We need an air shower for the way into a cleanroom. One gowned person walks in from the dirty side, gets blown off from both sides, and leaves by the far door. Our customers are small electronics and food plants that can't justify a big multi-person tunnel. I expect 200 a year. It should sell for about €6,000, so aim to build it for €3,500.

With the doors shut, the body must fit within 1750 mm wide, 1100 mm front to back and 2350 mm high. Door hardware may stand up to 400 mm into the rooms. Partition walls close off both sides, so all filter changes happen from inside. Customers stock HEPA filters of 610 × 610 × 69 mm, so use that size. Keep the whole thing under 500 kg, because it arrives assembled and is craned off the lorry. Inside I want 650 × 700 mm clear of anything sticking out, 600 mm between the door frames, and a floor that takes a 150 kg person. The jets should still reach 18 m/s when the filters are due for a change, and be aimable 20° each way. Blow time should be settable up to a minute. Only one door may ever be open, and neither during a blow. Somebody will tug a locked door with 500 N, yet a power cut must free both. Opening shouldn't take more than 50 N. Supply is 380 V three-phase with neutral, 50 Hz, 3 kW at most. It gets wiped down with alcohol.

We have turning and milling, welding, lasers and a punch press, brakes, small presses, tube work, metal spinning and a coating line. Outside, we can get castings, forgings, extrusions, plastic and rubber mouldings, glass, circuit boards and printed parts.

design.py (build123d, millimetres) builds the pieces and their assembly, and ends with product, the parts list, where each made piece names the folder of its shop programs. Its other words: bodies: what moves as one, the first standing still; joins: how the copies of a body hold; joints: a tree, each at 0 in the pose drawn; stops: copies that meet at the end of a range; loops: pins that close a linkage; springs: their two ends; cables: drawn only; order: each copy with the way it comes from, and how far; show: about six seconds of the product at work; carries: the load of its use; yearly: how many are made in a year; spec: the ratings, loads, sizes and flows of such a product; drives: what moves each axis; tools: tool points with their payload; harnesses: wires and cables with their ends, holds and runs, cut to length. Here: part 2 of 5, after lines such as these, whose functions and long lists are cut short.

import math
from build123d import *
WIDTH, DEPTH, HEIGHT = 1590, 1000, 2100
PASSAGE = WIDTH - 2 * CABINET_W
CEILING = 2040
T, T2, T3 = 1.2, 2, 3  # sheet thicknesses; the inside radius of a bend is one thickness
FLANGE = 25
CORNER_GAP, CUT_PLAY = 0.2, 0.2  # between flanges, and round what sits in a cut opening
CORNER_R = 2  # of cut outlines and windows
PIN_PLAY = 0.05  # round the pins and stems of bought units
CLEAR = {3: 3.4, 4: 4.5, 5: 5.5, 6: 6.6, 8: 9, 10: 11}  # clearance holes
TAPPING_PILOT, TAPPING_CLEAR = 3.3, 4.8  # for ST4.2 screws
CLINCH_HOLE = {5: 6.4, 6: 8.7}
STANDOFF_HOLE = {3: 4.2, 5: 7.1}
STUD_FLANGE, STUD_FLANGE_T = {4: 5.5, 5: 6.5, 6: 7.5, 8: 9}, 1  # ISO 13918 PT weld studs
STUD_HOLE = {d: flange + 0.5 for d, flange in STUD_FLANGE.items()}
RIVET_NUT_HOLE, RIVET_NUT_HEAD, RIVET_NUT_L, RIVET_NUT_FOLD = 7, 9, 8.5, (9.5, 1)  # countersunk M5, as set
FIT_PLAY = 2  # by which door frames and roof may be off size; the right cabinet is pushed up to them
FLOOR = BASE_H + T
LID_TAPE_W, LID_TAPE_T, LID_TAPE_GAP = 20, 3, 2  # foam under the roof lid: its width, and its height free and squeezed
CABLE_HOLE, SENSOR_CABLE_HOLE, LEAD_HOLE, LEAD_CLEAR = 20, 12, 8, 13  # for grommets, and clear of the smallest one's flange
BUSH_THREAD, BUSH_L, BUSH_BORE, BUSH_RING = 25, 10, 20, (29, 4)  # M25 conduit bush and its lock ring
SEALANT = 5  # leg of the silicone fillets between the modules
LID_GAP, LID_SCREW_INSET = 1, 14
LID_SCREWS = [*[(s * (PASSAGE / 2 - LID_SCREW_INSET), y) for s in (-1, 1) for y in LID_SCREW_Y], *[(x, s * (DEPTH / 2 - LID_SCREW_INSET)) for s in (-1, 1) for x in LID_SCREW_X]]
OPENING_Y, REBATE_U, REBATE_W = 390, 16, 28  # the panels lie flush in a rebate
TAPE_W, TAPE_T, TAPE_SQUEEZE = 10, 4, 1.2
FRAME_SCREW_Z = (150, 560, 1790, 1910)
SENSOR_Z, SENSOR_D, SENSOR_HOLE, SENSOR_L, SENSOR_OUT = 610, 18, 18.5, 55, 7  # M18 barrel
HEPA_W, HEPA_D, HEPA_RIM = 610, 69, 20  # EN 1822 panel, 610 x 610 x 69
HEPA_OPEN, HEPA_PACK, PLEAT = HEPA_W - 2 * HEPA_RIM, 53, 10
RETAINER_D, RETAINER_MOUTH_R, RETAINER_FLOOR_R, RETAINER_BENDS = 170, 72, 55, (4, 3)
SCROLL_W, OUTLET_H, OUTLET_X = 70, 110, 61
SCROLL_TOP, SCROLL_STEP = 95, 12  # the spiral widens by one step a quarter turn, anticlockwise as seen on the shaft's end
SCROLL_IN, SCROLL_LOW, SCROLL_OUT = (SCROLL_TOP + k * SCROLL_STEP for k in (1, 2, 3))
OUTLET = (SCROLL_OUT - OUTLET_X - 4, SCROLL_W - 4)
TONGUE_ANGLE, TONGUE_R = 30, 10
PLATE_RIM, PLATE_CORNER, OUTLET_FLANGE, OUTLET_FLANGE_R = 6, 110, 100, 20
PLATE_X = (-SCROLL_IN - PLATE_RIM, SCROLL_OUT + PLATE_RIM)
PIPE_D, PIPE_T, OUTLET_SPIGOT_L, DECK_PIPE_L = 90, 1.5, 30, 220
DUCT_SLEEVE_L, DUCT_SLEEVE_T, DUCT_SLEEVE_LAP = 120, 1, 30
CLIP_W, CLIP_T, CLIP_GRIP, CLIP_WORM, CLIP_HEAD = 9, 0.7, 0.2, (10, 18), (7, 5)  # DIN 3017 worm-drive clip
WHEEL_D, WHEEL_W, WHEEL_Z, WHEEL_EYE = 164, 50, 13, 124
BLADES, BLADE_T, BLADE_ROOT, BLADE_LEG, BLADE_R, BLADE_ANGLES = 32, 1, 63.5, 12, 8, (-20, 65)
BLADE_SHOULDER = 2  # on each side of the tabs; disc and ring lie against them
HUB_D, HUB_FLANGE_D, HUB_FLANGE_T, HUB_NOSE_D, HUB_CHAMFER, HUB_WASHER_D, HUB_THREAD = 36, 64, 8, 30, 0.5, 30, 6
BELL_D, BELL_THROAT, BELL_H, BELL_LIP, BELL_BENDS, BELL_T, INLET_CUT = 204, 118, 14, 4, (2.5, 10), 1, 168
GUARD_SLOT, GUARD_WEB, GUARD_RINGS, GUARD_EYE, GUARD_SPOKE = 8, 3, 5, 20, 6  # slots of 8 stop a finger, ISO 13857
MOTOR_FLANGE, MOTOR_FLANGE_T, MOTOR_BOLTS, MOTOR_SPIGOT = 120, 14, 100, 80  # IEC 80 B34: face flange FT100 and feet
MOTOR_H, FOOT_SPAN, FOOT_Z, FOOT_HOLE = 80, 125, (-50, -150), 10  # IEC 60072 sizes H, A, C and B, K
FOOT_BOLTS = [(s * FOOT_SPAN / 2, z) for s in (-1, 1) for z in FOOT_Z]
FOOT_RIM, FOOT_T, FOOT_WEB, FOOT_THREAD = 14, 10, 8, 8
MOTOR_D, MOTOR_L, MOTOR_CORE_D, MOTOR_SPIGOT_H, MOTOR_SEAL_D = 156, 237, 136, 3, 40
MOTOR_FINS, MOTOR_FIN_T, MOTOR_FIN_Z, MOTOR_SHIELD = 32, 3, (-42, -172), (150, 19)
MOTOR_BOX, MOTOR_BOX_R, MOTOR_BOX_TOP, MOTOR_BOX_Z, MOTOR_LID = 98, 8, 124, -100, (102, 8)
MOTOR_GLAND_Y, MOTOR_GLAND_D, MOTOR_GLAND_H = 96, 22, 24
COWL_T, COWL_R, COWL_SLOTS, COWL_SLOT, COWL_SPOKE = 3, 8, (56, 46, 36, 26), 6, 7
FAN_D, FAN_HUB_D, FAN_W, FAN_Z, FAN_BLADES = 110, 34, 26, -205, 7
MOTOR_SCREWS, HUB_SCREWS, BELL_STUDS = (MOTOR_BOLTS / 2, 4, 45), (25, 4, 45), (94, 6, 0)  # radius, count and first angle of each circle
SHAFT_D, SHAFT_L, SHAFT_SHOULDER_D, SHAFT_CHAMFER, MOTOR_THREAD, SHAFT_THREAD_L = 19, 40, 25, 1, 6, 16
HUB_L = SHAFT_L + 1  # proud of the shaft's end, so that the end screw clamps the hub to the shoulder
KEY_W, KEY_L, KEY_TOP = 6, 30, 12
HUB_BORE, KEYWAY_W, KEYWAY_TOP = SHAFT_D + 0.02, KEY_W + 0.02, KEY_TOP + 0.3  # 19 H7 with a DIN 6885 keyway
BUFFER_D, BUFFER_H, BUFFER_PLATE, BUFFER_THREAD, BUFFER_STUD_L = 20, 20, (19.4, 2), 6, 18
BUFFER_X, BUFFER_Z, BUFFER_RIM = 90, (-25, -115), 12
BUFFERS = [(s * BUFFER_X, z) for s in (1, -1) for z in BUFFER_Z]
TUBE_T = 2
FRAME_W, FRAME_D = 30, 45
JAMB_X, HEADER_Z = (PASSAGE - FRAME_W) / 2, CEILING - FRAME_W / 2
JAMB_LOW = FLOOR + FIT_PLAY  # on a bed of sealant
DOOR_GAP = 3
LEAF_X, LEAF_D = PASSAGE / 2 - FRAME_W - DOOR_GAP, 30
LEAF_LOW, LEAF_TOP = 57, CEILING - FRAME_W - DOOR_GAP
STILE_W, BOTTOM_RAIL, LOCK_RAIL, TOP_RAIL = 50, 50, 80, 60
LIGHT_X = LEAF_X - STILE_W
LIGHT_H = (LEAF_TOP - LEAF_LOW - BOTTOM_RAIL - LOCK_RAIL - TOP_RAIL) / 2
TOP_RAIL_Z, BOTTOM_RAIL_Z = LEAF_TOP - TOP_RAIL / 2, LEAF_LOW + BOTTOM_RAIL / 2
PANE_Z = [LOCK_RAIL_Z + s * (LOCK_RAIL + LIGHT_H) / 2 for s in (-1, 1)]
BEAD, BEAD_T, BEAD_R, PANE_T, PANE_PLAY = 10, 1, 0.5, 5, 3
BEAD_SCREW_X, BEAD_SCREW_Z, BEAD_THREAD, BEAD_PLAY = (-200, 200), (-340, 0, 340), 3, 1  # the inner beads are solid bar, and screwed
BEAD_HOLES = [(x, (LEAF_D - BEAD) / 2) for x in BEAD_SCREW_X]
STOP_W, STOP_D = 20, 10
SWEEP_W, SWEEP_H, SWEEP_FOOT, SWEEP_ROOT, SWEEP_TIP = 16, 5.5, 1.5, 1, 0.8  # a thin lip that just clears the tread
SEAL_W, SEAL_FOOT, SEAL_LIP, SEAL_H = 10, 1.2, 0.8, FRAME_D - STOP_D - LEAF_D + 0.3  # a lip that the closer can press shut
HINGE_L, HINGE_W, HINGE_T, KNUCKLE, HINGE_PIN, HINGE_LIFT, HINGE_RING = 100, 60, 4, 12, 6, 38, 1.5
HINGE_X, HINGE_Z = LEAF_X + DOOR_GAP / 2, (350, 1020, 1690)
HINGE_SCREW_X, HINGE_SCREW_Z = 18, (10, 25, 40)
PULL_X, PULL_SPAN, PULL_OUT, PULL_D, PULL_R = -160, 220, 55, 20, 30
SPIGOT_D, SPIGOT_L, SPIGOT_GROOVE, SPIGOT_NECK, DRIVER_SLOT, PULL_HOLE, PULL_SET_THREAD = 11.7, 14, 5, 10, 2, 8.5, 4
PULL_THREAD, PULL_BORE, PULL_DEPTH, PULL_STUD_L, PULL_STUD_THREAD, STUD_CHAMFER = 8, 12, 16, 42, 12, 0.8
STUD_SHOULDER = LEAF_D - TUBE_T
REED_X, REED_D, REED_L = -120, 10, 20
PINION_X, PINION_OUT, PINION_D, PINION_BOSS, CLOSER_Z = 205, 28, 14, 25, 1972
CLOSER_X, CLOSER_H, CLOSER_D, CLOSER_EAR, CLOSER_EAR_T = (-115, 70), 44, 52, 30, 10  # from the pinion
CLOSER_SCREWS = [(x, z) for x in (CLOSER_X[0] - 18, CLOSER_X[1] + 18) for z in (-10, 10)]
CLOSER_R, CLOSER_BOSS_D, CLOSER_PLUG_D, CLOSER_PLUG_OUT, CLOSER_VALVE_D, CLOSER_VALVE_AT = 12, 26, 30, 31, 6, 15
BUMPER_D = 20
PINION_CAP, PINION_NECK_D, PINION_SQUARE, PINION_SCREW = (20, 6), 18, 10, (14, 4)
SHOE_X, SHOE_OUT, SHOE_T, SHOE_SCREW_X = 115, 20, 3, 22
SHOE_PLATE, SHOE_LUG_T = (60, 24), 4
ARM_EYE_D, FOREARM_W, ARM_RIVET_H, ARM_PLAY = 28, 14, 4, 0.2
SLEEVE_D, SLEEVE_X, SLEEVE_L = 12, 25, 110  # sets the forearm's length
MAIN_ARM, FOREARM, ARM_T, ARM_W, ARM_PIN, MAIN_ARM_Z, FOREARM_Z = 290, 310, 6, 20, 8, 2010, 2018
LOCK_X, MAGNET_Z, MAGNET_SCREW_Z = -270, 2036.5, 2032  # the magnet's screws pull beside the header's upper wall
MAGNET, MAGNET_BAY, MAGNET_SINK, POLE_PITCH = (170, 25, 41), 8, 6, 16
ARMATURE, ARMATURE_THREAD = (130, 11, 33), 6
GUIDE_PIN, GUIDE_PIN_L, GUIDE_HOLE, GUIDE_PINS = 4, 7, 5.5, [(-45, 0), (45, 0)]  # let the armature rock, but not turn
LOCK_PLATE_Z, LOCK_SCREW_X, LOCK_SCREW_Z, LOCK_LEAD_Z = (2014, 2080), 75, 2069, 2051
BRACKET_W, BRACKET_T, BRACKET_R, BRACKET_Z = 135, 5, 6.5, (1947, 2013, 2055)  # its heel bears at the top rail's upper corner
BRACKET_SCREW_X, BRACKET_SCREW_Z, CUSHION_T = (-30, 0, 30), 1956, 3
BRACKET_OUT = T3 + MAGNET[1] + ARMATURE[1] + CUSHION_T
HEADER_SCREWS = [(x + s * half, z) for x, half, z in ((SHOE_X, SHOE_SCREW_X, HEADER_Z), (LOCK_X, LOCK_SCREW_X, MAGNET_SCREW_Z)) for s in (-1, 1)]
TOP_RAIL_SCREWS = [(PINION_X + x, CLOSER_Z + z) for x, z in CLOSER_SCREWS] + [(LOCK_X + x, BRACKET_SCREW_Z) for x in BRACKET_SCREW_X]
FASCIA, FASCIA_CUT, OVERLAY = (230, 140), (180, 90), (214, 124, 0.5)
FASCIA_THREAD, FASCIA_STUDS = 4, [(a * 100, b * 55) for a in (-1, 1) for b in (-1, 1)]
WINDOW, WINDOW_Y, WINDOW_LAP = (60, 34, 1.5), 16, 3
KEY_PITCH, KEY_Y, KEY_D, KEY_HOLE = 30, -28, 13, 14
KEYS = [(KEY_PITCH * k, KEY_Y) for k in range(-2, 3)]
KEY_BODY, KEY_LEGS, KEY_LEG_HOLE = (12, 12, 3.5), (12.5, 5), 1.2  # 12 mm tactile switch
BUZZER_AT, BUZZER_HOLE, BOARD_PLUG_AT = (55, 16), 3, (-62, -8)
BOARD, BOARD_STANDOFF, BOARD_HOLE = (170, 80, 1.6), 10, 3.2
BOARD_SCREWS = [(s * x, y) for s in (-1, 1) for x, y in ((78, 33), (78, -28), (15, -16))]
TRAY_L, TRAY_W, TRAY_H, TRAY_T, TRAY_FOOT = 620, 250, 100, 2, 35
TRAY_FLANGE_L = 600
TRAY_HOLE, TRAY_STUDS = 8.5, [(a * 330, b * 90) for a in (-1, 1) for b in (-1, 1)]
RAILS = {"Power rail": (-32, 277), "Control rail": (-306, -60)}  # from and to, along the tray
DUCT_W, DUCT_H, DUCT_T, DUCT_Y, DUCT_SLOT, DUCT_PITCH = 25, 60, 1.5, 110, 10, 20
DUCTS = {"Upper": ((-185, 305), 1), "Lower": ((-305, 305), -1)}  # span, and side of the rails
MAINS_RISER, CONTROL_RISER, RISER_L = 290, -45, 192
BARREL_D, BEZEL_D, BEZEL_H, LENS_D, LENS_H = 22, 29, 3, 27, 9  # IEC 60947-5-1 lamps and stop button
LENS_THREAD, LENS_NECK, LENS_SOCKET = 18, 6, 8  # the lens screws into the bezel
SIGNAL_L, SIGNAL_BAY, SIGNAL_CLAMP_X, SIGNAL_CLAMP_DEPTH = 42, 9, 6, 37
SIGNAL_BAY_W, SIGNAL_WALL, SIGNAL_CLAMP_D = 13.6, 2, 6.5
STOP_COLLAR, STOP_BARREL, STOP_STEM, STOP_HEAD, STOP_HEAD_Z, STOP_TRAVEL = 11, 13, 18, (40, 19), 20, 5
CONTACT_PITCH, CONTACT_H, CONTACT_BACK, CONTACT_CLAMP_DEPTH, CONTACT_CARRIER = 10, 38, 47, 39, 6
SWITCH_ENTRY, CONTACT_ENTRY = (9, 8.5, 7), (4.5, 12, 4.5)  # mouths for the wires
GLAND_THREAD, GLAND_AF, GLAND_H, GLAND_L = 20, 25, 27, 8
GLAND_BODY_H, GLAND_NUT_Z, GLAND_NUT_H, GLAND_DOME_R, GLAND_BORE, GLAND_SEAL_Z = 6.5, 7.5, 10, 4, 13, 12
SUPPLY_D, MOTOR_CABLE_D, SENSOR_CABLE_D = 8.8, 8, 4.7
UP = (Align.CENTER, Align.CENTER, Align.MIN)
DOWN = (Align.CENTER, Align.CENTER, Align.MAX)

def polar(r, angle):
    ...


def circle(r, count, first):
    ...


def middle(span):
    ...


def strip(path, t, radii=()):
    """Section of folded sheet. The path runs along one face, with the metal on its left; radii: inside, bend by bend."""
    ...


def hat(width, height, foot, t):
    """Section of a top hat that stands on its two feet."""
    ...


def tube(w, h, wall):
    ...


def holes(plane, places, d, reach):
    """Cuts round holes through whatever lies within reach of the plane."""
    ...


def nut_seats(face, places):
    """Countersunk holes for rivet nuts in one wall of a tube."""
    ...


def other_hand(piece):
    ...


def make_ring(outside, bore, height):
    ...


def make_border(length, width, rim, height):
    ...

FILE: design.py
def make_nozzle_gasket():
    return make_ring(RETAINER_D, RETAINER_D - 2 * TAPE_W, TAPE_T)


# ================================================================ Blower

def make_scroll_wrap():
    """A spiral of quarter circles, from the outlet's outer wall round to the tongue."""
    radii = [SCROLL_TOP - SCROLL_STEP / 2 - 2 * T + k * SCROLL_STEP for k in (3, 2, 1, 0)]
    crest = radii[-1] * math.tan(math.radians(TONGUE_ANGLE / 2)) - SCROLL_STEP / 2 + 2
    tongue = SCROLL_TOP - (OUTLET_X - crest) * math.tan(math.radians(TONGUE_ANGLE))
    path = [(OUTLET_X, OUTLET_H), (OUTLET_X, tongue), (crest, SCROLL_TOP), (-SCROLL_IN, SCROLL_TOP), (-SCROLL_IN, -SCROLL_LOW), (SCROLL_OUT, -SCROLL_LOW), (SCROLL_OUT, OUTLET_H)]
    with BuildPart() as wrap:
        extrude(strip(path, T, [TONGUE_R, *radii[::-1]]), amount=SCROLL_W, dir=(0, 0, 1))
    return wrap.part


def scroll_plate():
    low = -SCROLL_LOW - PLATE_RIM
    with BuildPart(mode=Mode.PRIVATE) as plate:
        with BuildSketch() as outline:
            with Locations((PLATE_X[0], low)):
                Rectangle(PLATE_X[1] - PLATE_X[0], OUTLET_H - low, align=Align.MIN)
            fillet(outline.vertices().group_by(Axis.Y)[0], PLATE_CORNER)
        extrude(amount=T3)
    return plate.part


def make_motor_plate():
    with BuildPart() as plate:
        add(scroll_plate())
        Hole(MOTOR_SPIGOT / 2 + 0.15)  # IEC FT100 spigot and bolt circle
        with PolarLocations(*MOTOR_SCREWS):
            Hole(CLEAR[MOTOR_THREAD] / 2)
    return plate.part


def make_foot_plate():
    """Carries the motor, and with it the scroll, on the rubber mounts."""
    span = (FOOT_Z[1] - FOOT_RIM, BUFFER_Z[0] + BUFFER_RIM)
    with BuildPart() as plate:
        with BuildSketch():
            with Locations((0, middle(span))):
                RectangleRounded(2 * (BUFFER_X + BUFFER_RIM), span[1] - span[0], BUFFER_RIM)
        extrude(amount=T3)
        holes(Plane.XY, FOOT_BOLTS, CLEAR[FOOT_THREAD], T3)  # IEC 80 feet
        holes(Plane.XY, BUFFERS, CLEAR[BUFFER_THREAD], T3)
    return plate.part


def make_inlet_plate():
    with BuildPart() as plate:
        add(scroll_plate())
        Hole(INLET_CUT / 2)
    return plate.part


def make_inlet_bell():
    """The throat reaches into the wheel's eye, and a lip keeps it round."""
    throat = BELL_THROAT / 2
    with BuildPart() as bell:
        revolve(Plane.XZ * strip([(throat - BELL_LIP, -BELL_H), (throat, -BELL_H), (throat, 0), (BELL_D / 2, 0)], BELL_T, BELL_BENDS), axis=Axis.Z)
        with PolarLocations(*BELL_STUDS):
            Hole(STUD_HOLE[5] / 2)
    return bell.part


def make_inlet_guard():
    """Keeps hands from the wheel while the grille is off for a filter wash."""
    with BuildSketch() as slots:
        for k in reversed(range(GUARD_RINGS)):
            inner = GUARD_EYE + k * (GUARD_SLOT + GUARD_WEB)
            Circle(inner + GUARD_SLOT)
            Circle(inner, mode=Mode.SUBTRACT)
        with PolarLocations(BELL_D / 4, BELL_STUDS[1]):  # a spoke to each stud
            Rectangle(BELL_D / 2, GUARD_SPOKE, mode=Mode.SUBTRACT)
    with BuildPart() as guard:
        Cylinder(BELL_D / 2, T, align=UP)
        extrude(slots.sketch, amount=T, mode=Mode.SUBTRACT)
        with PolarLocations(*BELL_STUDS):
            Hole(CLEAR[5] / 2)
    return guard.part


def blade_section(leg):
    heel = Vector(*polar(BLADE_LEG, BLADE_ANGLES[0]))
    return strip([heel - Vector(*polar(leg, BLADE_ANGLES[0])), heel, heel + Vector(*polar(leg, BLADE_ANGLES[1]))], BLADE_T, (BLADE_R,))


def make_wheel_blade():
    with BuildPart() as blade:
        extrude(Plane.XY.offset(T2) * blade_section(BLADE_LEG), amount=WHEEL_W - 2 * T2, dir=(0, 0, 1))
        extrude(blade_section(BLADE_LEG - BLADE_SHOULDER), amount=WHEEL_W, dir=(0, 0, 1))  # tabs
    return blade.part


def slotted_disc(bore):
    slot = offset(blade_section(BLADE_LEG - BLADE_SHOULDER), CUT_PLAY, kind=Kind.INTERSECTION)
    with BuildPart() as disc:
        with BuildSketch():
            Circle(WHEEL_D / 2)
            Circle(bore / 2, mode=Mode.SUBTRACT)
            with PolarLocations(BLADE_ROOT, BLADES):
                add(slot, mode=Mode.SUBTRACT)
        extrude(amount=T2)
    return disc.part


def make_wheel_disc():
    blank = slotted_disc(HUB_D + CUT_PLAY)
    with BuildPart() as disc:
        add(blank)
        with PolarLocations(*HUB_SCREWS):
            Hole(CLEAR[6] / 2)
    return disc.part


def make_wheel_ring():
    return slotted_disc(WHEEL_EYE)


def make_wheel_hub():
    with BuildPart() as hub:
        Cylinder(HUB_NOSE_D / 2, WHEEL_Z, align=UP)  # bears on the shaft's shoulder
        with Locations((0, 0, WHEEL_Z)):
            Cylinder(HUB_FLANGE_D / 2, HUB_FLANGE_T, align=DOWN)
            Cylinder(HUB_D / 2, HUB_L - WHEEL_Z, align=UP)
        Hole(HUB_BORE / 2)
        rims = hub.edges().filter_by(GeomType.CIRCLE)
        chamfer(rims.group_by(Axis.Z)[0] + rims.group_by(Axis.Z)[-1] + rims.group_by(SortBy.RADIUS)[-1], HUB_CHAMFER)
        with Locations((KEYWAY_TOP, 0, 0)):
            Box(KEY_TOP, KEYWAY_W, 3 * HUB_L, align=(Align.MAX, Align.CENTER, Align.CENTER), mode=Mode.SUBTRACT)
        with PolarLocations(*HUB_SCREWS):
            Hole(HUB_THREAD / 2)
    return hub.part


def make_hub_washer():
    return make_ring(HUB_WASHER_D, CLEAR[MOTOR_THREAD], T3)


def make_outlet_flange():
    with BuildPart() as flange:
        with BuildSketch():
            RectangleRounded(OUTLET_FLANGE, OUTLET_FLANGE, OUTLET_FLANGE_R)
            RectangleRounded(*OUTLET, OUTLET_FLANGE_R / 2, mode=Mode.SUBTRACT)
        extrude(amount=T2)
    return flange.part


def make_outlet_spigot():
    return make_ring(PIPE_D, PIPE_D - 2 * PIPE_T, OUTLET_SPIGOT_L)


# ================================================================ Door frames and leaves; -y is the outer face of the entry

def make_latch_jamb():
    with BuildPart() as jamb:
        extrude(tube(FRAME_W, FRAME_D, TUBE_T), amount=CEILING - JAMB_LOW)
        split(bisect_by=Plane((0, 0, HEADER_Z - JAMB_LOW), z_dir=(1, 0, -1)))
        nut_seats(Plane.YZ.offset(FRAME_W / 2), [(0, z - JAMB_LOW) for z in FRAME_SCREW_Z])
    return jamb.part


def make_entry_hinge_jamb():
    with BuildPart() as jamb:
        add(make_latch_jamb())
        nut_seats(Plane.XZ.offset(FRAME_D / 2), [(HINGE_X + HINGE_SCREW_X - JAMB_X, z - h - JAMB_LOW) for z in HINGE_Z for h in HINGE_SCREW_Z])
    return jamb.part


def make_exit_hinge_jamb():
    return other_hand(make_entry_hinge_jamb())


def mitred_rail(half, high, deep, stile):
    """A tube along x whose upper face is the long one, mitred to stiles of that width."""
    with BuildPart(mode=Mode.PRIVATE) as rail:
        extrude(Plane.YZ * tube(deep, high, TUBE_T), amount=half, both=True)
        for s in (-1, 1):
            split(bisect_by=Plane((s * (half - stile / 2), 0, 0), z_dir=(-s * high, 0, stile)))
    return rail.part


def make_entry_header():
    reed = [(REED_X, (LEAF_D - FRAME_D) / 2)]
    with BuildPart() as header:
        add(mitred_rail(PASSAGE / 2, FRAME_W, FRAME_D, FRAME_W))
        nut_seats(Plane.XZ.offset(FRAME_D / 2), [(x, z - HEADER_Z) for x, z in HEADER_SCREWS])
        holes(Plane.XY.offset(-FRAME_W / 2), reed, REED_D, TUBE_T)
        holes(Plane.XY.offset(FRAME_W / 2), reed, LEAD_CLEAR, TUBE_T)
    return header.part


def make_exit_header():
    return other_hand(make_entry_header())


def make_side_stop():
    with BuildPart() as stop:
        extrude(tube(STOP_W, STOP_D, BEAD_T), amount=CEILING - FRAME_W - JAMB_LOW)
    return stop.part


def make_head_stop():
    with BuildPart() as stop:
        extrude(Plane.YZ * tube(STOP_D, STOP_W, BEAD_T), amount=PASSAGE / 2 - FRAME_W - STOP_W, both=True)
    return stop.part


def stile(side):
    """The leaf's upright on the side of +x (1) or -x (-1)."""
    with BuildPart(mode=Mode.PRIVATE) as upright:
        extrude(tube(STILE_W, LEAF_D, TUBE_T), amount=LEAF_TOP - LEAF_LOW)
        split(bisect_by=Plane((0, 0, TOP_RAIL_Z - LEAF_LOW), z_dir=(side * TOP_RAIL, 0, -STILE_W)))
        split(bisect_by=Plane((0, 0, BOTTOM_RAIL / 2), z_dir=(side * BOTTOM_RAIL, 0, STILE_W)))
        holes(Plane.YZ.offset(-side * STILE_W / 2), [((LEAF_D - BEAD) / 2, z + h - LEAF_LOW) for z in PANE_Z for h in BEAD_SCREW_Z], BEAD_THREAD, TUBE_T)
    return upright.part


def make_entry_latch_stile():
    return stile(-1)


def make_exit_latch_stile():
    return other_hand(stile(-1))


def make_entry_hinge_stile():
    x = HINGE_X - HINGE_SCREW_X - LEAF_X + STILE_W / 2
    with BuildPart() as upright:
        add(stile(1))
        nut_seats(Plane.XZ.offset(LEAF_D / 2), [(x, z + h - LEAF_LOW) for z in HINGE_Z for h in HINGE_SCREW_Z])
    return upright.part


def make_exit_hinge_stile():
    return other_hand(make_entry_hinge_stile())


def make_entry_top_rail():
    with BuildPart() as rail:
        add(mitred_rail(LEAF_X, TOP_RAIL, LEAF_D, STILE_W))
        nut_seats(Plane.XZ.offset(LEAF_D / 2), [(x, z - TOP_RAIL_Z) for x, z in TOP_RAIL_SCREWS])
        holes(Plane.XY.offset(-TOP_RAIL / 2), BEAD_HOLES, BEAD_THREAD, TUBE_T)
        holes(Plane.XY.offset(TOP_RAIL / 2), [(REED_X, 0)], REED_D, TUBE_T)
    return rail.part


def make_exit_top_rail():
    return other_hand(make_entry_top_rail())


def make_bottom_rail():
    with BuildPart() as rail:
        add(mitred_rail(LEAF_X, BOTTOM_RAIL, LEAF_D, STILE_W), rotation=(180, 0, 0))
        holes(Plane.XY.offset(BOTTOM_RAIL / 2), BEAD_HOLES, BEAD_THREAD, TUBE_T)
    return rail.part


def make_lock_rail():
    with BuildPart() as rail:
        extrude(Plane.YZ * tube(LEAF_D, LOCK_RAIL, TUBE_T), amount=LIGHT_X, both=True)
        holes(Plane.XY, BEAD_HOLES, BEAD_THREAD, LOCK_RAIL)
        for side, d in ((1, PULL_HOLE), (-1, PULL_BORE)):
            holes(Plane.XZ.offset(side * LEAF_D / 2), [(PULL_X + s * PULL_SPAN / 2, 0) for s in (-1, 1)], d, TUBE_T)
    return rail.part


def outer_bead(length):
    with BuildPart() as bead:
        extrude(Plane.YZ * tube(BEAD, BEAD, BEAD_T), amount=length / 2, both=True)
    return bead.part


def inner_bead(length, screws):
    with BuildPart() as bead:
        with BuildSketch(Plane.YZ):
            RectangleRounded(BEAD, BEAD, BEAD_R)
        extrude(amount=length / 2, both=True)
        holes(Plane.XY, [(x, 0) for x in screws], CLEAR[BEAD_THREAD], BEAD)
    return bead.part


def make_outer_upright_bead():
    return outer_bead(LIGHT_H)


def make_outer_cross_bead():
    return outer_bead(2 * (LIGHT_X - BEAD))


def make_inner_upright_bead():
    return inner_bead(LIGHT_H - BEAD_PLAY, BEAD_SCREW_Z)


def make_inner_cross_bead():
    return inner_bead(2 * (LIGHT_X - BEAD) - BEAD_PLAY, BEAD_SCREW_X)


def pull(bore):
    half = PULL_SPAN / 2
    with BuildPart(mode=Mode.PRIVATE) as handle:
        with BuildLine():
            FilletPolyline((-half, 0), (-half, -PULL_OUT), (half, -PULL_OUT), (half, 0), radius=PULL_R)
        with BuildSketch(Plane.XZ):
            with Locations((-half, 0)):
                Circle(PULL_D / 2)
        sweep()
        holes(Plane.XZ, [(-half, 0), (half, 0)], bore, PULL_DEPTH)
    return handle.part


def make_outer_pull():
    return pull(PULL_THREAD)


def make_inner_pull():
    with BuildPart() as handle:
        add(pull(PULL_BORE))
        holes(Plane.XY.offset(-PULL_D / 2), [(s * PULL_SPAN / 2, -SPIGOT_L / 2) for s in (-1, 1)], PULL_SET_THREAD, PULL_D / 2)
    return handle.part


def make_pull_stud():
    """Its shoulder clamps the rail's outer wall to the outer pull; the inner pull's set screw sits in the groove, and locks it."""
    with BuildPart() as stud:
        with Locations((0, 0, -STUD_SHOULDER)):
            Cylinder(SPIGOT_D / 2, STUD_SHOULDER + SPIGOT_L, align=UP)
        Cylinder(PULL_THREAD / 2, PULL_STUD_L, align=DOWN)
        ends = stud.edges().filter_by(GeomType.CIRCLE).group_by(Axis.Z)
        chamfer(ends[0] + ends[-1], STUD_CHAMFER)
        with Locations((0, 0, (SPIGOT_L - SPIGOT_GROOVE) / 2)):
            add(make_ring(SPIGOT_D, SPIGOT_NECK, SPIGOT_GROOVE), mode=Mode.SUBTRACT)
        with Locations((0, 0, SPIGOT_L)):
            Box(SPIGOT_D, DRIVER_SLOT, 2 * DRIVER_SLOT, mode=Mode.SUBTRACT)
    return stud.part


def make_lock_plate():
    with BuildPart() as plate:
        with BuildSketch(Plane.XZ):
            with Locations((0, middle(LOCK_PLATE_Z) - MAGNET_Z)):
                RectangleRounded(MAGNET[0], LOCK_PLATE_Z[1] - LOCK_PLATE_Z[0], CORNER_R)
        extrude(amount=T3)
        holes(Plane.XZ, [(s * LOCK_SCREW_X, z - MAGNET_Z) for s in (-1, 1) for z in (MAGNET_SCREW_Z, LOCK_SCREW_Z)], CLEAR[5], T3)
        holes(Plane.XZ, [(0, LOCK_LEAD_Z - MAGNET_Z)], LEAD_CLEAR, T3)
    return plate.part


def make_armature_bracket():
    low, step, top = (z - MAGNET_Z for z in BRACKET_Z)
    with BuildPart() as bracket:
        extrude(Plane.YZ * strip([(0, low), (0, step), (-BRACKET_OUT, step), (-BRACKET_OUT, top)], BRACKET_T, (BRACKET_R, BRACKET_R)), amount=BRACKET_W / 2, both=True)
        holes(Plane.XZ, [(x, BRACKET_SCREW_Z - MAGNET_Z) for x in BRACKET_SCREW_X], CLEAR[5], BRACKET_T)
        holes(Plane.XZ.offset(BRACKET_OUT), [(0, 0)], ARMATURE_THREAD, BRACKET_T)
        holes(Plane.XZ.offset(BRACKET_OUT), GUIDE_PINS, GUIDE_HOLE, BRACKET_T)
    return bracket.part


# ================================================================ Operator panel and power tray

def keypad_face(length, width, t, lap=0):
    with BuildPart(mode=Mode.PRIVATE) as face:
        with BuildSketch():
            RectangleRounded(length, width, CORNER_R)
            with Locations((0, WINDOW_Y)):
                RectangleRounded(*[side + 2 * (CUT_PLAY - lap) for side in WINDOW[:2]], CORNER_R, mode=Mode.SUBTRACT)
        extrude(amount=t)
        holes(Plane.XY, KEYS, KEY_HOLE, t)
        holes(Plane.XY, [BUZZER_AT], BUZZER_HOLE, t)
    return face.part


def make_fascia():
    with BuildPart() as fascia:
        add(keypad_face(*FASCIA, T2))
        holes(Plane.XY, FASCIA_STUDS, FASCIA_THREAD, T2)
        holes(Plane.XY, BOARD_SCREWS, STANDOFF_HOLE[3], T2)
    return fascia.part


def make_overlay():
    return keypad_face(*OVERLAY, lap=WINDOW_LAP)


def make_display_window():
    with BuildPart() as window:
        with BuildSketch():
            RectangleRounded(*WINDOW[:2], CORNER_R)
        extrude(amount=WINDOW[2])
    return window.part


def make_operator_board():
    with BuildPart() as board:
        with BuildSketch():
            RectangleRounded(*BOARD[:2], CORNER_R)
        extrude(amount=BOARD[2])
        holes(Plane.XY, BOARD_SCREWS, BOARD_HOLE, BOARD[2])
        with Locations(*KEYS):
            with GridLocations(*KEY_LEGS, 2, 2):
                Hole(KEY_LEG_HOLE / 2)
    return board.part


def fixings(length):
    """Screws of a rail or duct, from its middle."""
    return [k * (length / 2 - 30) for k in ((-1, 0, 1) if length > 400 else (-1, 1))]


RAIL_SCREWS = [(middle(span) + x, 0) for span in RAILS.values() for x in fixings(span[1] - span[0])]
DUCT_SCREWS = [*[(middle(span) + x, side * DUCT_Y) for span, side in DUCTS.values() for x in fixings(span[1] - span[0])],
               *[(x, y) for x in (MAINS_RISER, CONTROL_RISER) for y in fixings(RISER_L)]]


def make_power_tray():
    with BuildPart() as tray:
        extrude(hat(TRAY_L, TRAY_H, TRAY_FOOT, TRAY_T), amount=TRAY_W / 2, both=True)
        edge = TRAY_W / 2 + 2 * TRAY_T  # a flange along each long edge makes a channel of the span
        extrude(Plane.YZ * strip([(edge, TRAY_H - FLANGE), (edge, TRAY_H), (-edge, TRAY_H), (-edge, TRAY_H - FLANGE)], TRAY_T), amount=TRAY_FLANGE_L / 2, both=True)
        holes(Plane.XY, TRAY_STUDS, TRAY_HOLE, TRAY_T)
        holes(Plane.XY.offset(TRAY_H), RAIL_SCREWS + DUCT_SCREWS, TAPPING_PILOT, TRAY_T)
    return tray.part


# ================================================================ Standard parts

def hexagon(across, z, height, mode=Mode.ADD):
    with BuildSketch(Plane.XY.offset(z), mode=Mode.PRIVATE) as flats:
        RegularPolygon(across / 2, 6, major_radius=False)
    extrude(flats.sketch, amount=height, mode=mode)


def make_button_screw(d, length):
    head, key = {3: (5.7, 2), 4: (7.6, 2.5), 5: (9.5, 3), 6: (10.5, 4), 8: (14, 5)}[d]
    high = 0.55 * d
    with BuildPart() as screw:
        with BuildSketch(Plane.XZ):
            with BuildLine():
                Polyline((0.2 * head, high), (0, high), (0, -length), (d / 2, -length), (d / 2, 0), (head / 2, 0), (head / 2, 0.15 * high))
                RadiusArc((0.2 * head, high), (head / 2, 0.15 * high), 0.6 * head)
            make_face()
        revolve(axis=Axis.Z)
        hexagon(key, high, -0.6 * high, Mode.SUBTRACT)
    return screw.part


def make_cap_screw(d, length):
    head, key = {5: (8.5, 4), 6: (10, 5), 8: (13, 6)}[d]
    with BuildPart() as screw:
        Cylinder(head / 2, d, align=UP)
        Cylinder(d / 2, length, align=DOWN)
        hexagon(key, d, -0.55 * d, Mode.SUBTRACT)
    return screw.part


def make_countersunk_screw(d, length):
    with BuildPart() as screw:
        Cone(d / 2, 1.12 * d, 0.62 * d, align=DOWN)
        Cylinder(d / 2, length, align=DOWN)
        hexagon(d - 2, 0, -0.44 * d, Mode.SUBTRACT)
    return screw.part


def make_set_screw(d, length):
    with BuildPart() as screw:
        Cylinder(d / 2, length, align=DOWN)
        chamfer(screw.edges().group_by(Axis.Z)[0], 0.5)
        hexagon(d / 2, 0, -0.4 * length, Mode.SUBTRACT)
    return screw.part


def make_tapping_screw(length):
    with BuildPart() as screw:
        with BuildSketch(Plane.XZ):
            Polygon((0, -length), (0.4, -length), (2.1, 3.4 - length), (2.1, 0), (4, 0), (4, 2), (2.6, 3.5), (0, 3.5), align=None)
        revolve(axis=Axis.Z)
        with Locations(Location((0, 0, 3.5)), Location((0, 0, 3.5), 90)):
            Box(4.4, 0.9, 3.8, mode=Mode.SUBTRACT)
    return screw.part


def make_nut(d, across, height, flange=0, collar=0):
    with BuildPart() as nut:
        hexagon(across, 0, height)
        if flange:
            Cylinder(flange / 2, 1.1, align=UP)
        if collar:
            Cylinder(0.45 * across, height + collar, align=UP)
        Hole(d / 2)
    return nut.part


def make_dome_nut(d, across, height):
    crown = (across - 0.5) / 2
    with BuildPart() as nut:
        with BuildSketch(Plane.XZ):
            with BuildLine():
                Polyline((0, height), (0, 0), (crown, 0), (crown, height - crown))
                RadiusArc((0, height), (crown, height - crown), crown)
            make_face()
        revolve(axis=Axis.Z)
        hexagon(across, 0, 0.8 * d)
        Cylinder(d / 2, 1.2 * d, align=UP, mode=Mode.SUBTRACT)
    return nut.part


def make_knurled_nut():
    with BuildPart() as nut:
        Cylinder(4, 5.2, align=UP)
        with Locations((0, 0, 5.2)):
            Cylinder(8, 4, align=UP)
        Hole(2)
    return nut.part


def make_clinch_nut(d, outside, height):
    with BuildPart() as nut:
        Cylinder(outside / 2, height, align=UP)
        Cylinder(CLINCH_HOLE[d] / 2, 0.9, align=DOWN)
        Hole(d / 2)
    return nut.part


def make_rivet_nut():
    with BuildPart() as nut:
        Cone(RIVET_NUT_HOLE / 2, RIVET_NUT_HEAD / 2, (RIVET_NUT_HEAD - RIVET_NUT_HOLE) / 2, align=DOWN)
        Cylinder(RIVET_NUT_HOLE / 2, RIVET_NUT_L, align=DOWN)
        with Locations((0, 0, -TUBE_T)):  # the thin neck, folded behind the wall
            Cylinder(RIVET_NUT_FOLD[0] / 2, RIVET_NUT_FOLD[1], align=DOWN)
        CounterBoreHole(2.5, CLEAR[5] / 2, TUBE_T + RIVET_NUT_FOLD[1])  # M5
    return nut.part


def make_weld_stud(d, length, flange=None, flange_t=STUD_FLANGE_T):
    with BuildPart() as stud:
        Cylinder((flange or STUD_FLANGE[d]) / 2, flange_t, align=UP)
        chamfer(stud.edges().group_by(Axis.Z)[-1], STUD_FLANGE_T / 4)
        Cylinder(d / 2, length, align=UP)
        chamfer(stud.edges().group_by(Axis.Z)[-1], d / 10)
    return stud.part


def make_clinch_stud(d, length):
    with BuildPart() as stud:
        Cylinder(d / 2, length, align=UP)
    return stud.part


def make_grommet(hole, bore, panel, flange):
    with BuildPart() as grommet:
        with Locations((0, 0, flange / 2), (0, 0, -panel - flange / 2)):
            Cylinder(hole / 2 + flange + 0.5, flange)
        fillet(grommet.edges().filter_by(GeomType.CIRCLE), 0.4 * flange)
        Cylinder(hole / 2, panel, align=DOWN)
        if bore:
            Hole(bore / 2)
    return grommet.part


def make_conduit_bush():
    with BuildPart() as bush:
        Cylinder(BUSH_RING[0] / 2, BUSH_RING[1], align=UP)
        Cylinder(BUSH_THREAD / 2, BUSH_L, align=DOWN)
        Hole(BUSH_BORE / 2)
        fillet(bush.edges().filter_by(GeomType.CIRCLE).group_by(SortBy.RADIUS)[0], 1.5)
    return bush.part


def make_gland():
    with BuildPart() as gland:
        Cylinder(GLAND_AF / 2 - 0.5, GLAND_H, align=UP)
        fillet(gland.edges().group_by(Axis.Z)[-1], GLAND_DOME_R)
        hexagon(GLAND_AF, 0, GLAND_BODY_H)
        hexagon(GLAND_AF, GLAND_NUT_Z, GLAND_NUT_H)
        Cylinder(GLAND_THREAD / 2, GLAND_L, align=DOWN)
        Hole(SUPPLY_D / 2)  # its seal, closed on the cable
        Cylinder(GLAND_BORE / 2, 2 * GLAND_SEAL_Z, mode=Mode.SUBTRACT)
    return gland.part


# ================================================================ Bought units

def make_motor_housing():
    front, back = MOTOR_FIN_Z
    feet_l, pocket = FOOT_Z[0] - FOOT_Z[1] + 2 * FOOT_RIM, FOOT_SPAN / 2 - FOOT_RIM
    lid = Plane((0, MOTOR_BOX_TOP, MOTOR_BOX_Z), x_dir=(1, 0, 0), z_dir=(0, -1, 0))
    with BuildPart() as housing:
        with BuildSketch(Plane.XY.offset(front)):  # finned frame
            Circle(MOTOR_CORE_D / 2)
            with PolarLocations(MOTOR_CORE_D / 2, MOTOR_FINS):
                Rectangle(MOTOR_D - MOTOR_CORE_D, MOTOR_FIN_T)
        extrude(amount=back - front)
        with Locations((0, 0, front)):
            Cylinder(MOTOR_SHIELD[0] / 2, MOTOR_SHIELD[1], align=DOWN)
        Cylinder(MOTOR_FLANGE / 2, -front, align=DOWN)
        Cylinder(MOTOR_SPIGOT / 2, MOTOR_SPIGOT_H, align=UP)
        holes(Plane.XY, circle(*MOTOR_SCREWS), MOTOR_THREAD, MOTOR_FLANGE_T)
        with Locations(*[(s * FOOT_SPAN / 2, -MOTOR_H, middle(MOTOR_FIN_Z)) for s in (-1, 1)]):  # no fins where the nuts sit
            Box(2 * FOOT_RIM, MOTOR_H / 2, front - back, align=(Align.CENTER, Align.MIN, Align.CENTER), mode=Mode.SUBTRACT)
        with BuildSketch(Plane.XY.offset(middle(FOOT_Z))):  # feet
            with Locations((pocket, -MOTOR_H)):
                Rectangle(2 * FOOT_RIM, FOOT_T, align=Align.MIN)
                Rectangle(FOOT_WEB, MOTOR_H / 2, align=(Align.MAX, Align.MIN))
            mirror(about=Plane.YZ)
        extrude(amount=feet_l / 2, both=True)
        holes(Plane.XZ.offset(MOTOR_H), FOOT_BOLTS, FOOT_HOLE, FOOT_T)
        for side, depth in ((MOTOR_BOX, MOTOR_BOX_TOP - pocket), MOTOR_LID):  # terminal box and its lid
            with BuildSketch(lid):
                RectangleRounded(side, side, MOTOR_BOX_R)
            extrude(amount=depth)
        with Locations(Location((-MOTOR_BOX / 2, MOTOR_GLAND_Y, MOTOR_BOX_Z), (0, -90, 0))):  # gland of the lead
            Cylinder(MOTOR_GLAND_D / 2, MOTOR_GLAND_H, align=UP)
        Hole(SHAFT_SHOULDER_D / 2 + 0.1)
        holes(Plane.XY, [(0, 0)], MOTOR_SEAL_D, MOTOR_SPIGOT_H)  # the shaft's seal lies behind its shoulder
    return housing.part


def make_motor_cowl():
    with BuildPart() as cowl:
        with Locations((0, 0, -MOTOR_L)):
            Cylinder(MOTOR_D / 2, MOTOR_L + MOTOR_FIN_Z[1], align=UP)
        fillet(cowl.edges().group_by(Axis.Z)[0], COWL_R)
        offset(amount=-COWL_T, openings=cowl.faces().sort_by(Axis.Z)[-1])
        with BuildSketch(Plane.XY.offset(-MOTOR_L)):
            for r in COWL_SLOTS:
                Circle(r + COWL_SLOT / 2)
                Circle(r - COWL_SLOT / 2, mode=Mode.SUBTRACT)
            with PolarLocations(0, 3):
                Rectangle(MOTOR_D, COWL_SPOKE, mode=Mode.SUBTRACT)
        extrude(amount=COWL_T, mode=Mode.SUBTRACT)
    return cowl.part


def make_motor_shaft():
    with BuildPart() as shaft:
        with Locations((0, 0, SHAFT_L)):
            Cylinder(SHAFT_D / 2, SHAFT_L, align=DOWN)
            chamfer(shaft.edges().group_by(Axis.Z)[-1], SHAFT_CHAMFER)
            Cylinder(MOTOR_THREAD / 2, SHAFT_THREAD_L, align=DOWN, mode=Mode.SUBTRACT)
        Cylinder(SHAFT_SHOULDER_D / 2, -FAN_Z, align=DOWN)
        with Locations((0, KEY_TOP, SHAFT_L / 2)):
            Box(KEY_W, SHAFT_D / 4, KEY_L, align=(Align.CENTER, Align.MAX, Align.CENTER))
        with Locations((0, 0, FAN_Z)):  # cooling fan
            Cylinder(FAN_HUB_D / 2, FAN_W)
            with PolarLocations(FAN_D / 4, FAN_BLADES):
                Box(FAN_D / 2, MOTOR_FIN_T, FAN_W)
    return shaft.part


def make_buffer_rubber():
    with BuildPart() as rubber:
        with Locations((0, 0, BUFFER_H / 2)):
            Cylinder(BUFFER_D / 2, BUFFER_H - 2 * BUFFER_PLATE[1])
    return rubber.part


def make_buffer_plate(place):
    with BuildPart() as plate:
        with Locations(place):
            Cylinder(BUFFER_PLATE[0] / 2, BUFFER_PLATE[1], align=UP)
            Cylinder(BUFFER_THREAD / 2, BUFFER_STUD_L, align=DOWN)
    return plate.part


def make_sleeve_clip():
    bore = PIPE_D + 2 * (DUCT_SLEEVE_T - CLIP_GRIP)
    worm = Plane.XZ.shift_origin((-(bore + CLIP_T + CLIP_WORM[0]) / 2, 0, 0))
    with BuildPart() as clip:
        Cylinder(bore / 2 + CLIP_T, CLIP_W)
        with BuildSketch(worm):
            Circle(CLIP_WORM[0] / 2)
        extrude(amount=CLIP_WORM[1] / 2, both=True)
        with BuildSketch(worm.offset(CLIP_WORM[1] / 2)):
            RegularPolygon(CLIP_HEAD[0] / 2, 6, major_radius=False)
        extrude(amount=CLIP_HEAD[1])
        Hole(bore / 2)
    return clip.part


def make_hepa_frame():
    return make_border(HEPA_W, HEPA_W, HEPA_RIM, HEPA_D)


def make_filter_media(length, width, depth):
    with BuildPart() as pack:
        with BuildSketch():
            Rectangle(length, width)
            with GridLocations(PLEAT, 0, length // PLEAT, 1):
                Rectangle(PLEAT / 2, width - PLEAT, mode=Mode.SUBTRACT)
        extrude(amount=depth)
    return pack.part


def make_panel_tape(span):
    return make_border(2 * OPENING_Y - 2, span[1] - span[0] - 0.6, TAPE_W, TAPE_T)


def make_lid_tape():
    frame = make_border(*[side - 2 * LID_SCREW_INSET + LID_TAPE_W for side in (PASSAGE, DEPTH)], LID_TAPE_W, LID_TAPE_T)
    with BuildPart() as tape:
        add(frame)
        holes(Plane.XY, LID_SCREWS, TAPPING_CLEAR, LID_TAPE_T)  # the screws pierce it
    return tape.part


def make_foot_sealant():
    """The bed under a jamb and its stop, which lies toward +x."""
    with BuildPart() as bed:
        with BuildSketch():
            Rectangle(FRAME_W, FRAME_D)
            with Locations(((FRAME_W + STOP_W) / 2, (FRAME_D - STOP_D) / 2)):
                Rectangle(STOP_W, STOP_D)
        extrude(amount=FIT_PLAY / 2, both=True)
    return bed.part


def make_sealant(length, leg=SEALANT):
    """A tooled fillet along z, in the corner between +x and +y."""
    with BuildPart() as seam:
        with BuildSketch():
            Polygon((0, 0), (leg, 0), (0, leg), align=None)
        extrude(amount=length / 2, both=True)
    return seam.part


def make_pane():
    with BuildPart() as pane:
        Box(2 * (LIGHT_X - PANE_PLAY), PANE_T, LIGHT_H - 2 * PANE_PLAY)
    return pane.part

def make_glazing_channel():
    with BuildPart() as channel:
        Box(2 * LIGHT_X, LEAF_D - 2 * BEAD, LIGHT_H)
        Box(2 * (LIGHT_X - BEAD), LEAF_D, LIGHT_H - 2 * BEAD, mode=Mode.SUBTRACT)
        Box(2 * (LIGHT_X - PANE_PLAY), PANE_T - 0.8, LIGHT_H - 2 * PANE_PLAY, mode=Mode.SUBTRACT)
    return channel.part


def make_door_seal():
    """Mitred round three sides of the stop; the lip leans toward the opening, so that the chamber's air presses it onto the leaf."""
    half, high = LEAF_X - DOOR_GAP, LEAF_TOP - DOOR_GAP - FLOOR
    with BuildPart() as seal:
        with BuildLine(Plane.XZ):
            Polyline((-half, 0), (-half, high), (half, high), (half, 0))
        with BuildSketch():
            with Locations((-half, 0)):
                Rectangle(SEAL_W, SEAL_FOOT, align=(Align.MIN, Align.MAX))
                Polygon((0, -SEAL_FOOT), (SEAL_W, -SEAL_H), (SEAL_W, SEAL_LIP - SEAL_H), (0, SEAL_LIP - SEAL_FOOT), align=None)
        sweep(transition=Transition.RIGHT)
    return seal.part


def make_door_sweep():
    with BuildPart() as blade:
        with BuildSketch(Plane.YZ):
            Rectangle(SWEEP_W, SWEEP_FOOT, align=(Align.CENTER, Align.MAX))
            Polygon((-SWEEP_ROOT / 2, -SWEEP_FOOT), (-SWEEP_TIP / 2, -SWEEP_H), (SWEEP_TIP / 2, -SWEEP_H), (SWEEP_ROOT / 2, -SWEEP_FOOT), align=None)
        extrude(amount=LEAF_X - DOOR_GAP, both=True)
    return blade.part


def hinge_flag(side):
    """One leaf of the flag hinge about its pin: the frame's (1) lies low and toward +x, the door's (-1) high and toward -x."""
    high = (HINGE_L - HINGE_RING) / 2
    with BuildPart(mode=Mode.PRIVATE) as flag:
        with BuildSketch(Plane.XY.offset(-side * HINGE_RING / 2)):
            Circle(KNUCKLE / 2)
            with Locations((side * HINGE_W / 4, (KNUCKLE - HINGE_T) / 2)):
                Rectangle(HINGE_W / 2, HINGE_T)
        extrude(amount=-side * high)
        with Locations(Plane.XZ.offset(HINGE_T - KNUCKLE / 2)):
            with Locations(*[(side * HINGE_SCREW_X, -side * z) for z in HINGE_SCREW_Z]):
                CounterSinkHole(2.65, 5.5, HINGE_T, 90)
    return flag.part


def make_hinge_frame_leaf():
    with BuildPart() as leaf:
        add(hinge_flag(1))
        with Locations((0, 0, -HINGE_RING / 2)):
            Cylinder(HINGE_PIN / 2, HINGE_LIFT, align=UP)
    return leaf.part


def make_hinge_door_leaf():
    with BuildPart() as leaf:
        add(hinge_flag(-1))
        Cylinder(HINGE_PIN / 2 + PIN_PLAY, HINGE_LIFT + 2, align=UP, mode=Mode.SUBTRACT)
    return leaf.part


def closer_linkage():
    """Headings of main arm and forearm, in degrees, with the entry door shut."""
    pinion, shoe = Vector(PINION_X, -PINION_OUT), Vector(SHOE_X, -SHOE_OUT)
    span = shoe - pinion
    arm = math.degrees(math.atan2(span.Y, span.X) + math.acos((MAIN_ARM ** 2 + span.length ** 2 - FOREARM ** 2) / (2 * MAIN_ARM * span.length)))
    reach = pinion + Vector(*polar(MAIN_ARM, arm)) - shoe
    return arm, math.degrees(math.atan2(reach.Y, reach.X))


ARM_HEADING, FOREARM_HEADING = closer_linkage()


def make_closer_body():
    with BuildPart() as body:
        with BuildSketch(Plane.YZ.offset(CLOSER_X[0])) as section:
            Rectangle(CLOSER_D, CLOSER_H, align=(Align.MAX, Align.CENTER))
            fillet(section.vertices().group_by(Axis.X)[0], CLOSER_R)
        extrude(amount=CLOSER_X[1] - CLOSER_X[0])
        with BuildSketch(Plane.XZ):
            with Locations((middle(CLOSER_X), 0)):
                RectangleRounded(CLOSER_X[1] - CLOSER_X[0] + 2 * CLOSER_EAR, CLOSER_H, 4)
        extrude(amount=CLOSER_EAR_T)
        holes(Plane.XZ, CLOSER_SCREWS, CLEAR[5], CLOSER_EAR_T)
        for x in CLOSER_X:  # end plugs
            holes(Plane.YZ.offset(x), [(-CLOSER_PLUG_OUT, 0)], CLOSER_PLUG_D, 1.5)
        holes(Plane.YZ.offset(CLOSER_X[1]), [(-CLOSER_VALVE_AT, s * CLOSER_VALVE_AT) for s in (-1, 1)], CLOSER_VALVE_D, CLOSER_VALVE_D / 2)  # sweep and latch valves
        with Locations((0, -PINION_OUT, 0)):
            Cylinder(CLOSER_BOSS_D / 2, 2 * PINION_BOSS)
            Hole(PINION_D / 2 + PIN_PLAY)
    return body.part


def make_door_bumper():
    with BuildPart() as bumper:
        Sphere(BUMPER_D / 2)
        split(bisect_by=Plane.XY)
    return bumper.part


def make_closer_pinion():
    seat = MAIN_ARM_Z - CLOSER_Z
    with BuildPart() as pinion:
        Cylinder(PINION_D / 2, 2 * PINION_BOSS)
        with Locations((0, 0, -PINION_BOSS)):
            Cylinder(PINION_CAP[0] / 2, PINION_CAP[1], align=DOWN)
        fillet(pinion.edges().group_by(Axis.Z)[0], PINION_CAP[1] / 2)
        with Locations((0, 0, PINION_BOSS)):
            Cylinder(PINION_NECK_D / 2, seat - PINION_BOSS, align=UP)
        with Locations((0, 0, seat)):
            Box(PINION_SQUARE, PINION_SQUARE, ARM_T, align=UP)
        hexagon(PINION_SCREW[0], seat + ARM_T, PINION_SCREW[1])
    return pinion.part


def make_closer_arm():
    rise = FOREARM_Z - MAIN_ARM_Z
    with BuildPart() as arm:
        with BuildSketch():
            with Locations((MAIN_ARM / 2, 0)):
                SlotCenterToCenter(MAIN_ARM, ARM_W)
            Circle(ARM_EYE_D / 2)
            Rectangle(PINION_SQUARE, PINION_SQUARE, mode=Mode.SUBTRACT)
        extrude(amount=ARM_T)
        with Locations((MAIN_ARM, 0, 0)):  # elbow rivet
            Cylinder(ARM_PIN, rise, align=UP)
            Cylinder(ARM_PIN / 2, rise + ARM_T + 1, align=UP)
        with Locations((MAIN_ARM, 0, rise + ARM_T + ARM_PLAY)):
            Cylinder(ARM_PIN, ARM_RIVET_H, align=UP)
    return arm.part


def make_closer_forearm():
    with BuildPart() as arm:
        with BuildSketch():
            with Locations((FOREARM / 2, 0)):
                Rectangle(FOREARM, FOREARM_W)
            with Locations((0, 0), (FOREARM, 0)):
                Circle(ARM_W / 2)
                Circle(ARM_PIN / 2 + PIN_PLAY, mode=Mode.SUBTRACT)
        extrude(amount=ARM_T)
        with BuildSketch(Plane.YZ.offset(SLEEVE_X)):
            with Locations((0, ARM_T / 2)):
                Circle(SLEEVE_D / 2)
        extrude(amount=SLEEVE_L)
    return arm.part


def make_closer_shoe():
    under = FOREARM_Z + ARM_T - HEADER_Z + ARM_PLAY
    with BuildPart() as shoe:
        with BuildSketch(Plane.XZ):
            RectangleRounded(*SHOE_PLATE, SHOE_T)
        extrude(amount=SHOE_T)
        holes(Plane.XZ, [(-SHOE_SCREW_X, 0), (SHOE_SCREW_X, 0)], CLEAR[5], SHOE_T)
        with BuildSketch(Plane.XY.offset(under)):
            Rectangle(ARM_W, SHOE_OUT, align=(Align.CENTER, Align.MAX))
            with Locations((0, -SHOE_OUT)):
                Circle(ARM_W / 2)
        extrude(amount=SHOE_LUG_T)
        with Locations((0, -SHOE_OUT, under - ARM_T - ARM_PLAY)):
            Cylinder(ARM_PIN / 2, ARM_T + 2 * SHOE_LUG_T, align=UP)
            Cylinder(ARM_PIN - 1, 1.5, align=DOWN)
    return shoe.part


def make_lock_magnet():
    screws = [(s * LOCK_SCREW_X, MAGNET_SCREW_Z - MAGNET_Z) for s in (-1, 1)]
    with BuildPart() as magnet:
        Box(*MAGNET, align=(Align.CENTER, Align.MAX, Align.CENTER))
        with Locations(*[(0, -MAGNET[1], s * POLE_PITCH / 2) for s in (-1, 1)]):  # potting between the three poles
            Box(ARMATURE[0], 1, 7, mode=Mode.SUBTRACT)
        holes(Plane.XZ, screws, CLEAR[5], MAGNET[1])
        holes(Plane.XZ.offset(MAGNET[1]), screws, 10, MAGNET_SINK)
        holes(Plane.XZ, [(0, LOCK_LEAD_Z - MAGNET_Z)], LEAD_HOLE, MAGNET_BAY)
    return magnet.part


def make_armature():
    with BuildPart() as plate:
        Box(*ARMATURE, align=(Align.CENTER, Align.MAX, Align.CENTER))
        with Locations(Plane.ZX):
            CounterSinkHole(CLEAR[6] / 2, 7.22, ARMATURE[1], 90)
        with BuildSketch(Plane.XZ.offset(ARMATURE[1])):
            with Locations(*GUIDE_PINS):
                Circle(GUIDE_PIN / 2)
        extrude(amount=GUIDE_PIN_L)
    return plate.part


def make_reed_barrel(length):
    with BuildPart() as barrel:
        Cylinder(REED_D / 2 + 1.5, 0.8, align=UP)
        Cylinder(REED_D / 2 - PIN_PLAY, length, align=DOWN)
    return barrel.part


def make_photo_sensor():
    with BuildPart() as sensor:
        with Locations((0, 0, SENSOR_OUT)):
            Cylinder(SENSOR_D / 2, SENSOR_L, align=DOWN)
            Cylinder(SENSOR_D / 2 - 2, 1, align=DOWN, mode=Mode.SUBTRACT)  # lens
    return sensor.part


def make_signal_lamp():
    with BuildPart() as body:
        Cylinder(BEZEL_D / 2, BEZEL_H, align=UP)
        Cylinder(BARREL_D / 2, SIGNAL_L, align=DOWN)
        with Locations((0, 0, BEZEL_H)):
            Cylinder(LENS_THREAD / 2, LENS_SOCKET, align=DOWN, mode=Mode.SUBTRACT)
        with Locations((0, 0, -SIGNAL_L)):  # a bay for each clamp, with a wall between
            with GridLocations(BARREL_D + SIGNAL_WALL, 0, 2, 1):
                Box(BARREL_D, SIGNAL_BAY_W, SIGNAL_BAY, align=UP, mode=Mode.SUBTRACT)
        with Locations((0, 0, -SIGNAL_CLAMP_DEPTH)):
            with GridLocations(2 * SIGNAL_CLAMP_X, 0, 2, 1):
                Cylinder(SIGNAL_CLAMP_D / 2, SIGNAL_BAY, align=UP)
    return body.part


def make_signal_lens():
    with BuildPart() as lens:
        with Locations((0, 0, BEZEL_H)):
            Cylinder(LENS_D / 2, LENS_H, align=UP)
            Cylinder(LENS_THREAD / 2, LENS_NECK, align=DOWN)
        fillet(lens.edges().group_by(Axis.Z)[-1], 0.4 * LENS_H)
    return lens.part


def make_stop_button():
    with BuildPart() as body:
        Cylinder(BEZEL_D / 2, STOP_COLLAR, align=UP)
        Cylinder(BARREL_D / 2, STOP_BARREL, align=DOWN)
        with Locations((0, 0, STOP_COLLAR)):
            Cylinder(STOP_STEM / 2 + 0.15, STOP_TRAVEL + 1, align=DOWN, mode=Mode.SUBTRACT)
    return body.part


def make_stop_head():
    with BuildPart() as head:
        with Locations((0, 0, STOP_HEAD_Z)):
            Cylinder(STOP_HEAD[0] / 2, STOP_HEAD[1], align=UP)
            fillet(head.edges().group_by(Axis.Z)[-1], STOP_HEAD[1] / 2)
            Cylinder(STOP_STEM / 2, STOP_HEAD_Z - STOP_COLLAR + 0.8, align=DOWN)
    return head.part


def make_stop_contacts():
    with BuildPart() as contacts:
        with Locations((0, 0, -STOP_BARREL)):
            Box(BEZEL_D, BEZEL_D, CONTACT_CARRIER, align=DOWN)
        with Locations((0, 0, -CONTACT_BACK)):
            with GridLocations(CONTACT_PITCH, 0, 2, 1):
                Box(CONTACT_PITCH - 0.3, CONTACT_H, CONTACT_BACK - STOP_BARREL - CONTACT_CARRIER, align=UP)
        with Locations((0, 0, -CONTACT_CLAMP_DEPTH)):
            with GridLocations(CONTACT_PITCH, CONTACT_H, 2, 2):
                Box(*CONTACT_ENTRY, mode=Mode.SUBTRACT)
    return contacts.part
